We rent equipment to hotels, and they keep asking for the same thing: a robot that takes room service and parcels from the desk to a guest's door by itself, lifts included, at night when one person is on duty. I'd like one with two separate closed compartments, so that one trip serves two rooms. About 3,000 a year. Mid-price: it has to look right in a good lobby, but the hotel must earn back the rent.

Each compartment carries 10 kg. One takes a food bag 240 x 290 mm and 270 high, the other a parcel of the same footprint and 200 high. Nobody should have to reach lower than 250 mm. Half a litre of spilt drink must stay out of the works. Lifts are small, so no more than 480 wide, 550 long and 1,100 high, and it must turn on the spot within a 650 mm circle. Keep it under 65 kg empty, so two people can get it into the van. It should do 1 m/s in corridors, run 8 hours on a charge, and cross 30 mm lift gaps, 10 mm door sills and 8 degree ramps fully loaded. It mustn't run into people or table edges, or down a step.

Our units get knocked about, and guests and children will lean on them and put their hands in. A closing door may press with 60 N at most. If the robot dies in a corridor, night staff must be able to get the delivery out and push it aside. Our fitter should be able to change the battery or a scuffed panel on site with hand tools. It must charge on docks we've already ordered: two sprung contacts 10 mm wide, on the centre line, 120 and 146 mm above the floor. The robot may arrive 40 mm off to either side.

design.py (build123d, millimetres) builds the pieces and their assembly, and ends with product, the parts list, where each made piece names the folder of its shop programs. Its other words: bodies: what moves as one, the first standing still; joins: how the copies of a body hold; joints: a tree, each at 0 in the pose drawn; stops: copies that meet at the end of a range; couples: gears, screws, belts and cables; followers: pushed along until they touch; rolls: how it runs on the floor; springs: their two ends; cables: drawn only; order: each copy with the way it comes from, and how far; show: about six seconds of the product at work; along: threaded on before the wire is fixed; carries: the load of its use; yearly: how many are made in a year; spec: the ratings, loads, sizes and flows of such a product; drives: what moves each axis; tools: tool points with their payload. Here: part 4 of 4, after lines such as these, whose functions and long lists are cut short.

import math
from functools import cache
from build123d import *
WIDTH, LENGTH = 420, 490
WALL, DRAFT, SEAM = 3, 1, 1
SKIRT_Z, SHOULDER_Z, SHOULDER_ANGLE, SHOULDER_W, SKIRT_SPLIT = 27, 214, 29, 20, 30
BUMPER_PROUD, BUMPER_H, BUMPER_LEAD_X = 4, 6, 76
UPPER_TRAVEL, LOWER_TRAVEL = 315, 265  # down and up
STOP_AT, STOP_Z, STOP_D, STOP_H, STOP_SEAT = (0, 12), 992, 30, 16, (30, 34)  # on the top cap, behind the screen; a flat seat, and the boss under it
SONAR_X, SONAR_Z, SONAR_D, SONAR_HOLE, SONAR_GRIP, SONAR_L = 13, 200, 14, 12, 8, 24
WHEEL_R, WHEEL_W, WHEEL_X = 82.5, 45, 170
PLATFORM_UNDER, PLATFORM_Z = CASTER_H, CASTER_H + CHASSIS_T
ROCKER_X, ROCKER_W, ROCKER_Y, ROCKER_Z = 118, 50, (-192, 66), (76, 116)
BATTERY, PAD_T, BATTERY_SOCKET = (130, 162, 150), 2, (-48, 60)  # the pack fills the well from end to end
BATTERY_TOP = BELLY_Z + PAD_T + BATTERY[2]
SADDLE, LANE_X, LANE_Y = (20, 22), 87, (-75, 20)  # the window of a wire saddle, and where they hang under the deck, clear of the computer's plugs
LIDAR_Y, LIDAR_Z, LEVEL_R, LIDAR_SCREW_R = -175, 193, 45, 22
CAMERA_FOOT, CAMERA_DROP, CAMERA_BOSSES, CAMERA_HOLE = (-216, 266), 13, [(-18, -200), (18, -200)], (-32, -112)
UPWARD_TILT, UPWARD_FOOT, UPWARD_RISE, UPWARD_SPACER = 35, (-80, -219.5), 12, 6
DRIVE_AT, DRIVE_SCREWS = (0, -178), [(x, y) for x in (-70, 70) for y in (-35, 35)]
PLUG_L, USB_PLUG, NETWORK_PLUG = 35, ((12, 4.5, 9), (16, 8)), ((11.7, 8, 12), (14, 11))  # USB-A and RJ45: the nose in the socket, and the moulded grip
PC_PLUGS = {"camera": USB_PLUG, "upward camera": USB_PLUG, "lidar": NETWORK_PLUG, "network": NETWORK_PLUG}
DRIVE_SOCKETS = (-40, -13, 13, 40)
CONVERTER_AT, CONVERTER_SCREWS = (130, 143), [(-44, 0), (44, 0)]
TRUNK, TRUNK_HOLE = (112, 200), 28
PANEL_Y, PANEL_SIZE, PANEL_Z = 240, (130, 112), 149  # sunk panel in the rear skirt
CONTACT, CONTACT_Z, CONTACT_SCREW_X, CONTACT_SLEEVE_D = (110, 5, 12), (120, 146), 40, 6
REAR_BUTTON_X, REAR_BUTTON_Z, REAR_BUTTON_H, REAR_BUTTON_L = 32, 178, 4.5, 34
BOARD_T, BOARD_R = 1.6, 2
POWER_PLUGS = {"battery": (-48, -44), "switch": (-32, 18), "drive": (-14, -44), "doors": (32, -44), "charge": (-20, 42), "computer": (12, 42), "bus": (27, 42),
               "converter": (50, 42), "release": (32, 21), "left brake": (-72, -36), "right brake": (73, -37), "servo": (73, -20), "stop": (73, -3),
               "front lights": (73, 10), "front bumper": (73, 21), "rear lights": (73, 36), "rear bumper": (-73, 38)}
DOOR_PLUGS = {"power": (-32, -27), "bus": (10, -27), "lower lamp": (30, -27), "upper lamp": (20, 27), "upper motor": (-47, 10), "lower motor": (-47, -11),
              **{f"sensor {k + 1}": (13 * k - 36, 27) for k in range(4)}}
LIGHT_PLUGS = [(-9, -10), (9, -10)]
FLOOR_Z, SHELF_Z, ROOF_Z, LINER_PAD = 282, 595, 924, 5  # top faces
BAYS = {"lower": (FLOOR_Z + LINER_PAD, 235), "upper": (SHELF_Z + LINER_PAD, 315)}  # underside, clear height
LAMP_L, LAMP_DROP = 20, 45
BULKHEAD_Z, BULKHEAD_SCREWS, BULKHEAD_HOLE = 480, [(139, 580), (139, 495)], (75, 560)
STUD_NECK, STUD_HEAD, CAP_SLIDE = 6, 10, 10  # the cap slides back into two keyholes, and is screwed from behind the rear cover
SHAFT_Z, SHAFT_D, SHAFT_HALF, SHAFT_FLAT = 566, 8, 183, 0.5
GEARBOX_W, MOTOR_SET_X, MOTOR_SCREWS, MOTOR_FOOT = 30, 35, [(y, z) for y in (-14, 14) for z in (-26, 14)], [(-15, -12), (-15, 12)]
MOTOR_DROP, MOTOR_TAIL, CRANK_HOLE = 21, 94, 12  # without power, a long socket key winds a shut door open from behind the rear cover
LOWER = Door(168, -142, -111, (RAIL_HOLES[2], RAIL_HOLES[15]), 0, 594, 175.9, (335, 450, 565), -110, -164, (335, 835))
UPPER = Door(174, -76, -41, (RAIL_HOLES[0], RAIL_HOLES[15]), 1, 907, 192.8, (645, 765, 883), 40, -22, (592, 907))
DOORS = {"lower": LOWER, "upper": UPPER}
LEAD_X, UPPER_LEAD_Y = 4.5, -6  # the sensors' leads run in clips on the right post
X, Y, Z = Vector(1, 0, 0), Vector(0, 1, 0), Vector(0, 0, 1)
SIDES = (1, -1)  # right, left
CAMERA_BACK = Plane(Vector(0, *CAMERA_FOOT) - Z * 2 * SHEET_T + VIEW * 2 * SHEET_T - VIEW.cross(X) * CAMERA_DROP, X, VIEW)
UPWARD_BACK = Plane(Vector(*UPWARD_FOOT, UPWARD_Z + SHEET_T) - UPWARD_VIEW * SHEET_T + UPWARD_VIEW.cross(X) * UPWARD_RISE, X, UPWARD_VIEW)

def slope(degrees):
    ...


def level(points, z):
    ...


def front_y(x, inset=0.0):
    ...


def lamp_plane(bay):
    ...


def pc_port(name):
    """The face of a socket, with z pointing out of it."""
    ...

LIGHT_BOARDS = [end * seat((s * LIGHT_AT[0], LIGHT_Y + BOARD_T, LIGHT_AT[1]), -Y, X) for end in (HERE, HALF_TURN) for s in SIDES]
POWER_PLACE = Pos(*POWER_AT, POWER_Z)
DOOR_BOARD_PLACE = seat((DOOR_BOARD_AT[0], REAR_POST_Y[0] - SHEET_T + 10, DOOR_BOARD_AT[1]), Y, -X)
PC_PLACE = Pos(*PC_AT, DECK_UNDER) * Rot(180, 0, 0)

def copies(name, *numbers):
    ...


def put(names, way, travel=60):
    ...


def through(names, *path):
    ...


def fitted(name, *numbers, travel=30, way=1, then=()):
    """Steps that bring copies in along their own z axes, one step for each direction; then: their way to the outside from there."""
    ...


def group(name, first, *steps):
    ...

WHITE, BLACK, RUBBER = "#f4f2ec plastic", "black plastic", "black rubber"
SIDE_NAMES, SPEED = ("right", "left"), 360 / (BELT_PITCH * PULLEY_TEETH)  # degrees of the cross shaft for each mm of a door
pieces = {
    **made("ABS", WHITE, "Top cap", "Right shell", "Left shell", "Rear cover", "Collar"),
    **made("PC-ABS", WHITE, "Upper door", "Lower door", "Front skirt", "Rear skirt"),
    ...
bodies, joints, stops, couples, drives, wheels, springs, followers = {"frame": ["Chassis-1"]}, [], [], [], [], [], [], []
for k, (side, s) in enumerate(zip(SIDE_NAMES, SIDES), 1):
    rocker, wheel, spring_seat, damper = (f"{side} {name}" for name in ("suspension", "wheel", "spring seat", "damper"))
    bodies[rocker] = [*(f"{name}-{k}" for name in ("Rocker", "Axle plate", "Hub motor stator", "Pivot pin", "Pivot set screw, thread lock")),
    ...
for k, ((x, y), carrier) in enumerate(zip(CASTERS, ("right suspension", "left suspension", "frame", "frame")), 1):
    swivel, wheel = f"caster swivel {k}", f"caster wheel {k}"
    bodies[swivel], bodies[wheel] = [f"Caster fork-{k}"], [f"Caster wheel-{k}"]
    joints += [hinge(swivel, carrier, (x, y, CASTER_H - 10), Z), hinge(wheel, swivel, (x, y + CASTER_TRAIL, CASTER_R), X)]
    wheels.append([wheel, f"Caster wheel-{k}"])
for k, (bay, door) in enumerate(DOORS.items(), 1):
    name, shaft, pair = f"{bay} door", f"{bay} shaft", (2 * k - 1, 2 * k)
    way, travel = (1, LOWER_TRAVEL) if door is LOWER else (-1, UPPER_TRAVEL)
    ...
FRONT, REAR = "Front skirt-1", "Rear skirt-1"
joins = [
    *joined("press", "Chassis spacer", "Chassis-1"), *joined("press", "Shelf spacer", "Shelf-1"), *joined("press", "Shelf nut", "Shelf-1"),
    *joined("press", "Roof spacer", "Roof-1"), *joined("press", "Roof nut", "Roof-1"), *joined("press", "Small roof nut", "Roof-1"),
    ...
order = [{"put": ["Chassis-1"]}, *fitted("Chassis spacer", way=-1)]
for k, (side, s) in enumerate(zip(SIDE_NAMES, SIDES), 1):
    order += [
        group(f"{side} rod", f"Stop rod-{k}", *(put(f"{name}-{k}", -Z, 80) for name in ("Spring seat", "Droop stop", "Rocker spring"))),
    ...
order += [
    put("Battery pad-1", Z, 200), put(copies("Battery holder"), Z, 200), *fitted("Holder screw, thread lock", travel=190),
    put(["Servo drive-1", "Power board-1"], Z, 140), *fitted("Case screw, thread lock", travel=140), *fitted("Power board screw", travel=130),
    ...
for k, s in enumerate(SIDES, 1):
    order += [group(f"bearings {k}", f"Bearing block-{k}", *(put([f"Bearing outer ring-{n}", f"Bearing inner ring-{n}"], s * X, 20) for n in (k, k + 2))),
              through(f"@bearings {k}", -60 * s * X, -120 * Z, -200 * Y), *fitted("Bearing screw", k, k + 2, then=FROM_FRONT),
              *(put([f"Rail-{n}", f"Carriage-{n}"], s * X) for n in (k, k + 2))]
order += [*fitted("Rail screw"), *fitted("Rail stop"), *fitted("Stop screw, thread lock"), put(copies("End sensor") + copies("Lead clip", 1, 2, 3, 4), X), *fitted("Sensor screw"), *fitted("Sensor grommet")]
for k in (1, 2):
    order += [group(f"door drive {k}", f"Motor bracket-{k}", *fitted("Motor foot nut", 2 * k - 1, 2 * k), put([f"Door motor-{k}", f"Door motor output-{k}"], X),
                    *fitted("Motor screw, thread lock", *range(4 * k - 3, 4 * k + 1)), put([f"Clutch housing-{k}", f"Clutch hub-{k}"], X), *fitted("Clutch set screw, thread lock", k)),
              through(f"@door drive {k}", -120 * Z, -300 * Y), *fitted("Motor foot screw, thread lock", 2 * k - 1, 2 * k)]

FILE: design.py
order += [
    put(copies("Cross shaft"), X, 400), *fitted("Short shaft spacer", travel=50), *fitted("Long shaft spacer", travel=50), *fitted("Pulley", travel=50),
    *fitted("Set screw, thread lock", 1, 4, travel=40, then=[-400 * Y]), *fitted("Set screw, thread lock", 2, 5, travel=15, then=[60 * X]), *fitted("Set screw, thread lock", 3, 6, travel=15, then=[-60 * X]),
    *fitted("Short idler spacer"), *fitted("Long idler spacer"),
    *(put([f"Idler race-{n}", f"Idler-{n}"], SIDES[1 - n % 2] * X) for n in (1, 2, 3, 4)), *fitted("Lower idler screw", travel=50), *fitted("Upper idler screw", travel=50),
    *fitted("Idler washer"), *fitted("Idler nut"),
    *({"put": [belt], "in_place": "wound"} for belt in copies("Belt")),  # endless: it is looped over both pulleys while the idler is low in its slot
    put(copies("Belt clamp", 1, 3), X), put(copies("Belt clamp", 2, 4), -X),
    put("Door board-1", Y), *fitted("Door board screw", travel=60), put(["Screen computer-1", "Fan-1", "Speaker-1", *copies("Antenna")], Z),
    *fitted("Computer screw"), *fitted("Fan screw"), *fitted("Speaker screw"),
    through("Battery-1", 260 * Z, -400 * Y), group("lid", "Battery lid-1", put(copies("Battery cushion"), -Z)), through("@lid", 120 * Z, -400 * Y),
    *fitted("Lid screw", travel=100, then=[-400 * Y]), *(through(name, 20 * Z, -400 * Y) for name in copies("Liner pad"))]
for k, bay in enumerate(BAYS, 1):
    order += [group(f"{bay} bay", f"{bay.title()} liner-1", *fitted("Bay lamp", k, travel=380), through(f"Bay mat-{k}", 10 * Z, -380 * Y)), put(f"@{bay} bay", -Y, 400)]
order += fitted("Liner screw", travel=60)
for k, (bay, way) in enumerate(zip(DOORS, SIDES), 1):  # each door comes in a little open, and its pins then slide over the carriages
    order += [*(group(f"{side} {bay} bracket", f"{side.title()} {bay} bracket-1", *fitted("Bracket pin", *range(8 * k - 7 + n, 8 * k + 1, 2))) for n, side in enumerate(SIDE_NAMES)),
              group(f"{bay} door", f"{bay.title()} door-1", *(put(f"@{side} {bay} bracket", Y) for side in SIDE_NAMES), *fitted("Door screw", *range(6 * k - 5, 6 * k + 1))),
              through(f"@{bay} door", 40 * way * Z, -240 * Y), *fitted("Carriage screw, thread lock", *range(8 * k - 7, 8 * k + 1)), *fitted("Belt clamp screw", *range(4 * k - 3, 4 * k + 1))]
for k, (side, s) in enumerate(zip(SIDE_NAMES, SIDES), 1):
    order += [group(f"{side} shell", f"{side.title()} shell-1", put(f"Shell stiffener-{k}", -s * X, 90)), put(f"@{side} shell", s * X, 120)]
order += [
    *fitted("Ear screw", travel=50), *fitted("Shell screw"), *fitted("Slot screw", travel=80),
    group("cap", "Top cap-1", *fitted("Cap insert", travel=40), *fitted("Cap stud", travel=40), put("Screen tape-1", Z), put(["Screen glass-1", "Display-1"], Z),
          put("Emergency stop button-1", Z), *fitted("Button nut", 1, travel=50)),
    through("@cap", -CAP_SLIDE * Y, 100 * Z), *fitted("Cap boss screw"),
    put("Rear cover-1", Y), *fitted("Cover screw", travel=80),
    group("front skirt", FRONT, put(["Light bar-1", "Light bar-2", "Corner window-1"], Y, 260), put(copies("Ultrasonic sensor"), -Y), put(copies("Light board", 1, 2), Y, 240),
          *fitted("Light board screw", 1, 2, 3, 4), put("Bumper strip-1", -Z),
          put(copies("Lead clip", 5, 6), Y, 240)),
    group("rear skirt", REAR, put(copies("Light bar", 3, 4), -Y, 260), put(copies("Light board", 3, 4), -Y, 240), *fitted("Light board screw", 5, 6, 7, 8),
          put(["Main switch-1", "Brake key switch-1", *copies("Charging bar")], Y), *fitted("Button nut", 2, 3, travel=50),
          *fitted("Contact sleeve", way=-1), *fitted("Contact washer"), *fitted("Contact screw"), put("Bumper strip-2", -Z), put(copies("Lead clip", 7, 8), -Y, 240)),
    put("@front skirt", -Y, 260), put("@rear skirt", Y, 260), *fitted("Skirt screw")]


def cable(d, *corners, finish=RUBBER, moving=None):
    """Straight runs between the corners and bends of 3.5 diameters; moving: the body that carries the end."""
    corners = [Vector(corner) for corner in corners]
    ways = [(b - a).normalized() for a, b in zip(corners, corners[1:])]
    points = [(corners[0], ways[0])]
    for corner, before, after in zip(corners[1:], ways, ways[1:]):
        reach = 3.5 * d * slope(before.get_angle(after) / 2)
        points += [(corner - before * reach, before), (corner + after * reach, after)]
    points.append((corners[-1], ways[-1]))
    points = [point for point, following in zip(points, points[1:]) if (following[0] - point[0]).length > 1] + points[-1:]
    return {"d": d, "finish": finish, "through": [[moving if moving and k >= len(points) - 1 else "frame", [round(v, 1) for v in point], [round(v, 3) for v in way]]
                                                   for k, (point, way) in enumerate(points)]}


def riser(point, z):
    return [tuple(point), (*tuple(point)[:2], z)]


def power_plug(name, z):
    """A plug of the power board, and the point above it where its cable turns."""
    return riser((POWER_PLACE * Pos(*POWER_PLUGS[name], BOARD_T)).position, z)


def door_plug(name, y):
    point = (DOOR_BOARD_PLACE * Pos(*DOOR_PLUGS[name], BOARD_T)).position
    return [point, (point.X, y, point.Z)]


def light_plug(board, k, out):
    return [(LIGHT_BOARDS[board] * Pos(*LIGHT_PLUGS[k], z)).position for z in (0, -out)]


def pc_socket(name, out):
    """From the socket, or from the tail of its plug."""
    return [(PC_PLACE * pc_port(name) * Pos(0, 0, PLUG_L * (name in PC_PLUGS) + reach)).position for reach in (0, out)]


def drive_socket(k, z):
    return riser((DRIVE_SOCKETS[k], DRIVE_AT[1] + 31, PLATFORM_Z + 35), z)


def lane(s, u, z, *ys):
    """Through the saddles under the deck; u is outward from their middle."""
    return [(s * (LANE_X + u), y, z) for y in ys]


def trunk(u, v, *zs):
    return [(TRUNK[0] + 4.2 * u, TRUNK[1] + 4.2 * v, z) for z in zs]


def bulkhead(u, v, *ys):
    return [(BULKHEAD_HOLE[0] + u, y, BULKHEAD_HOLE[1] + v) for y in ys]


def motor_lead(door, u, v, y):
    x, z = door.motor_x + GEARBOX_W / 2 + u, SHAFT_Z - MOTOR_DROP + v
    return [(x, y, z), (x, door.shaft_y + MOTOR_TAIL, z)]


def strip_lead(end, top):
    """Down through the clips on the skirt, and out through its notch."""
    x, inside = end * BUMPER_LEAD_X, end * (front_y(BUMPER_LEAD_X, WALL) + LEAD_X)
    return [(x, inside, top), (x, inside, SKIRT_Z + 8), (x, end * front_y(BUMPER_LEAD_X), SKIRT_Z + 2)]


def switch_lead(s):
    return [(s * REAR_BUTTON_X, PANEL_Y - REAR_BUTTON_L - reach, REAR_BUTTON_Z) for reach in (22, 0)]


def camera_lead(back, reach):
    return [back.from_local_coords((0, 0, z)) for z in (-reach, 0)]


def lamp_lead(bay):
    point = lamp_plane(bay).from_local_coords((0, 0, -LAMP_L))
    return [point, (0, 205, point.Z)]


GREY, RED, BLUE, AXLE_END = "grey rubber", "red rubber", "blue rubber", ROCKER_X - ROCKER_W / 2
SONAR_END, CONTACT_END = -LENGTH / 2 + SONAR_L, (-3.8 - CONTACT_SCREW_X, PANEL_Y - WALL - 2.4)
LOW, MID, HIGH = 191.5, 198, 204
LOWER_LEAD, UPPER_LEAD = LOWER.seat_x + LEAD_X, UPPER.seat_x + LEAD_X
# Rails and their users; no cable is seen from outside
#   25.6 V pack (40 A) - 25 A fuse - shunt: the pack rail of the power board; 2 x 4 mm2, XT60. The board counts the charge that goes in and out.
#     The charging bars feed it through a 10 A fuse and two diodes (5 A, 2 x 1.5 mm2): they are never live, charge a robot that is switched off, and run one whose pack is dead.
#   Main switch: the switched rail.
#     Both wheel brakes (2 A fuse, 0.3 A each, one lead through each hollow axle). They lift while the drive relays are in, or by the key switch, which is fed
#     through the stop button. The controller reads the key, doesn't drive while it is on, and overrules it if the wheels run faster than a walk.
#   Drive rail, 25.6 V 16 A (25 A peak), behind two relays in series, with precharge; the board checks both for welding before each start.
#     Each contact of the stop button feeds one relay's coil. Pressed, it opens the drive's quick-stop line and cuts the door motors at once, by wire;
#     a second later the relays drop and the brakes close. A contact strip opens only the quick-stop line, and the robot may then back away.
#     Servo drive (2 x 2.5 mm2; CAN and quick stop): right and left hub motor, each by one lead with phases, Hall sensors and encoder through the hollow axle.
#     Door board (3 A fuse, trunk, with the stop line as a third core): two H-bridges for the door motors, each by one lead with its encoder, and each with a second, separate limit that cuts its motor at 40 N; four end sensors on 5 V; two bay lamps.
#   Auxiliary rail, 25.6 V, 3 A fuse: navigation computer, converter, the power board's controller, relay coils and the four light boards.
#     Navigation computer: two depth cameras (USB), two ultrasonic sensors (5 V), the lidar's data, CAN to power board and servo drive, CAN to the door board.
#   12 V 5 A from the converter: lidar, and (trunk) screen computer with Ethernet to the navigation computer, display, fan, speaker and two antennas.
# Each lead is drawn as one round cable with all its cores, and only the computer's long plugs are drawn
# Every lead to a skirt has a loop, so that the skirt stands 260 off, clear of the base, while they are plugged in or a fuse is changed.
cables = [
    cable(7, (BATTERY_SOCKET[0], BATTERY_SOCKET[1] + 10, BATTERY_TOP + 6), *power_plug("battery", BATTERY_TOP + 6)[::-1], finish=RED),
    cable(5.5, *power_plug("switch", 156), (-165, 138, 152), (-165, 184, 158), (-62, 184, 158), *switch_lead(-1), finish=RED),
    cable(3, *power_plug("release", 145), (-74, 160, 144), (-78, 137, 146), (10, 137, 160), *switch_lead(1)),
    cable(6, *power_plug("drive", 168), *lane(1, 0.5, LOW, 100, -98), (80, -105, 152), (13, -100, 160), *drive_socket(2, 164)[::-1], finish=RED),
    cable(4, *power_plug("servo", MID), *lane(1, 0, MID, 110, -100), (50, -100, MID), (-13, -100, 175), *drive_socket(1, 164)[::-1], finish=GREY),
    *(cable(6, *drive_socket(k, 162), *lane(s, -6.5, LOW, -138, -50), (s * 71.5, -1.4, 160), (s * 71.5, -1.4, WHEEL_R), (s * AXLE_END, -1.4, WHEEL_R), moving=f"{side} suspension")
      for k, s, side in zip((3, 0), SIDES, SIDE_NAMES)),
    *(cable(2.5, *power_plug(f"{side} brake", 140), (s * 80, 45, 140), (s * 80, 3.1, 112), (s * 80, 3.1, WHEEL_R), (s * AXLE_END, 3.1, WHEEL_R), moving=f"{side} suspension")
      for s, side in zip(SIDES, SIDE_NAMES)),
    cable(4, *power_plug("stop", 150), *trunk(0, -0.25, 150, 936), (82, 199, 936), (82, 130, 936), (82, 90, 941), (82, -40, 941), (40, -40, 941),
          (40, STOP_AT[1], 941), (*STOP_AT, 941), (*STOP_AT, STOP_Z - 36), finish="yellow rubber"),
    cable(3, *power_plug("front lights", 170), *lane(1, 1, 172, 150), *lane(1, 7, 172, 104), *lane(1, 7, LOW, 84, -110),
          (88, -160, 150), (-35, -162, 146), (-35, -186, 146), (90, -188, 150), *light_plug(0, 1, 22)[::-1]),
    cable(3, *light_plug(0, 0, 20), (60, -200, 141), (-60, -200, 141), *light_plug(1, 1, 20)[::-1]),
    cable(3, *power_plug("rear lights", 140), (100, 196, 140), (100, 116, 140), (175, 116, 140), (175, 190, 147), *light_plug(3, 0, 30)[::-1]),
    cable(3, *light_plug(3, 1, 11), *light_plug(2, 0, 11)[::-1]),
    cable(2.5, *power_plug("front bumper", 180), *lane(1, 3.5, MID, 165, 103), *lane(1, 7, MID, 92, -168),
          (60, -170, 176), (-45, -170, 174), (-45, -190, 174), (BUMPER_LEAD_X, -195, 174), *strip_lead(1, 174)),
    cable(2.5, *power_plug("rear bumper", 156), (60, 212, 156), (60, 231, 156), (-60, 231, 156), *strip_lead(-1, 156)),
    *(cable(3, *[(x + u, y, h) for x, y, h in power_plug("charge", top)], *loop, (-54, CONTACT_END[1], z), (*CONTACT_END, z), finish=finish)
      for u, top, loop, z, finish in ((-2, 139, [(-84, 204, 139), (-178, 186, 118), (-172, 218, 118), (-68, 226, 120)], CONTACT_Z[0], RED),
                                      (2, 143, [(-84, 204, 143), (-174, 188, 128), (-168, 218, 128), (-78, 226, 130)], CONTACT_Z[1], RUBBER))),
    cable(4, *power_plug("computer", 172), (-6, 146, 186), *pc_socket("power", 16)[::-1]),
    cable(4, *power_plug("bus", 145), (0, 172, 160), (-20, 160, 180), *pc_socket("bus", 16)[::-1], finish=GREY),
    cable(4, *power_plug("converter", 165), (56, 150, 187), (CONVERTER_AT[0] - 37, 140, 187)),
    cable(3, (CONVERTER_AT[0] - 35, CONVERTER_AT[1] - 37, HIGH), *lane(1, 7, HIGH, 85, -150), (26, LIDAR_Y + 15, HIGH)),
    cable(4, *pc_socket("lidar", 8), *lane(-1, 7, 199, -150), (-26, LIDAR_Y + 15, 200), finish=BLUE),
    cable(4, *pc_socket("camera", 6), *lane(-1, -5.5, MID, 30, -100), *[(*CAMERA_HOLE, z) for z in (196, 256)], (0, -160, 256), *camera_lead(CAMERA_BACK, 24), finish=GREY),
    cable(4, *pc_socket("upward camera", 6), *lane(-1, 0, 195, 30, -110), (UPWARD_FOOT[0], -145, 205), (UPWARD_FOOT[0], -160, 205), *camera_lead(UPWARD_BACK, 34), finish=GREY),
    cable(2, *pc_socket("left sonar", 20), *lane(-1, 7, 190, 40, -163), (-60, -165, 180), (44, -163, 180), (40, -183, 179), (-60, -186, 179), (-57, -213, 196),
          (-SONAR_X, -212, SONAR_Z), (-SONAR_X, SONAR_END, SONAR_Z)),
    cable(2, *pc_socket("right sonar", 20), *lane(-1, 2, 190, 28, -159), (-60, -160, 184), (34, -160, 184), (30, -178, 184), (-62, -179, 182), (-59, -207, 204),
          (SONAR_X, -208, SONAR_Z), (SONAR_X, SONAR_END, SONAR_Z)),
    cable(5, *power_plug("doors", 156), (54, 166, 156), *trunk(-1, -1, 160, 420), (12, 222, 460), *door_plug("power", 222)[::-1], finish=RED),
    cable(4, *pc_socket("doors", 20), (70, 198, 196), *trunk(-1, 1, 196, 390), (-30, 218, 440), *door_plug("bus", 218)[::-1], finish=GREY),
    cable(4, (116, CONVERTER_AT[1] + 37, 192), *trunk(1, -1, 192, 440), (112, 194, 500), (112, 194, 946), (112, 144, 946), (25, 144, 939), (25, 120, 939)),
    cable(5, *pc_socket("network", 20), (50, 188, 197), (88, 203, 178), *trunk(1, 1, 178, 440), (120, 194, 500), (120, 194, 952), (120, 152, 952), (0, 152, 941), (0, 120, 939), finish=BLUE),
    cable(5, *door_plug("upper motor", 219), *bulkhead(-4, -4.5, 219, 130), *motor_lead(UPPER, 9, 0, 85)),
    cable(5, *door_plug("lower motor", 224), (70, 224, 522), *bulkhead(4, -4.5, 224, 150), (79, 105, 534), *motor_lead(LOWER, 0, -9, 72)),
    cable(2.5, *door_plug("sensor 1", 203), *bulkhead(-6, 3, 203, 138), (131, 90, 576), (131, LOWER.sensor_y, 576), (148, LOWER.sensor_y, 545),
          (LOWER_LEAD, LOWER.sensor_y, 545), (LOWER_LEAD, LOWER.sensor_y, LOWER.sensor_z[0] + 12), finish=GREY),
    cable(2.5, *door_plug("sensor 2", 207), *bulkhead(-2, 6, 207, 146), (139, 96, 576), (139, LOWER.sensor_y, 576), (154, LOWER.sensor_y, 549),
          (LOWER_LEAD, LOWER.sensor_y, 549), (LOWER_LEAD, LOWER.sensor_y, LOWER.sensor_z[1] - 12), finish=GREY),
    cable(2.5, *door_plug("sensor 3", 211), *bulkhead(2, 6, 211, 154), (146, 115, 566), (146, 60, 570), (178, 30, 588), (178, UPPER.sensor_y + 4, 588), finish=GREY),
    cable(2.5, *door_plug("sensor 4", 215), *bulkhead(6, 3, 215, 162), (150, 130, 572), (UPPER_LEAD, 60, 584), (UPPER_LEAD, UPPER_LEAD_Y, 640),
          (UPPER_LEAD, UPPER_LEAD_Y, 845), (UPPER_LEAD, UPPER.sensor_y, 875), (UPPER_LEAD, UPPER.sensor_y, UPPER.sensor_z[1] - 12), finish=GREY),
    # the loop lets the lower liner slide right out, to reach the pack
    cable(2.5, *lamp_lead("lower"), (-130, 205, 380), (-130, 205, 330), (-60, 211, 340), (60, 205, 360), (60, 205, 410), (-50, 213, 450), *door_plug("lower lamp", 213)[::-1]),
    cable(2.5, *lamp_lead("upper"), (-40, 205, 800), *door_plug("upper lamp", 205)[::-1]),
    # the leads of display and stop button lie in loops over the roof, so that the cap lifts 250 while they are plugged in
    cable(4, (0, 22, 937), (0, -6, 937), *level([(120, -6), (120, -62), (0, -62)], ROOF_Z + 3), (0, -62, 977.2), finish=GREY),
    cable(2, (-40, 156, 932), (-40, 146, 932), (-40, 132, 939), (-40, 120, 939)),
    cable(2, (30, 165.7, 930), (30, 150, 930), (45, 134, 939), (45, 120, 939)),
    *(cable(1.5, (s * 110, 70, 929), (s * 98, 70, 929), (s * 84, 70, 936), (s * 70, 70, 936)) for s in SIDES),
]

product = {
    "name": "Hotel delivery robot",
    "yearly": 3000,
    "pieces": pieces,
    "bodies": bodies,
    "joins": joins,
    "joints": joints,
    "stops": stops,
    "couples": couples,
    "followers": followers,
    "springs": springs,
    "drives": drives,
    "rolls": {"along": [0, -1, 0], "wheels": wheels},
    "tools": [{"on": f"{bay.title()} liner-1", "at": [0, -25, z + WALL], "payload_kg": 10} for bay, (z, _) in BAYS.items()],
    "carries": [{"on": [f"{bay.title()} liner-1"], "newtons": 100} for bay in BAYS],
    "cables": cables,
    "order": order,
    "show": [{"move": {"roll": 600}, "seconds": 1.6}, {"light": True, "seconds": 0.2}, {"move": {"upper door": UPPER_TRAVEL}, "seconds": 1.4}, {"move": {"upper door": 0}, "seconds": 1.2},
             {"move": {"lower door": LOWER_TRAVEL}, "seconds": 1.2}, {"move": {"lower door": 0}, "seconds": 1}, {"move": {"roll": 0}, "seconds": 1.4}],
    "spec": {"size": [WIDTH, LENGTH, STOP_Z + STOP_H], "grams": 55000, "volts": 25.6, "watts": 60, "run_hours": 8},
}
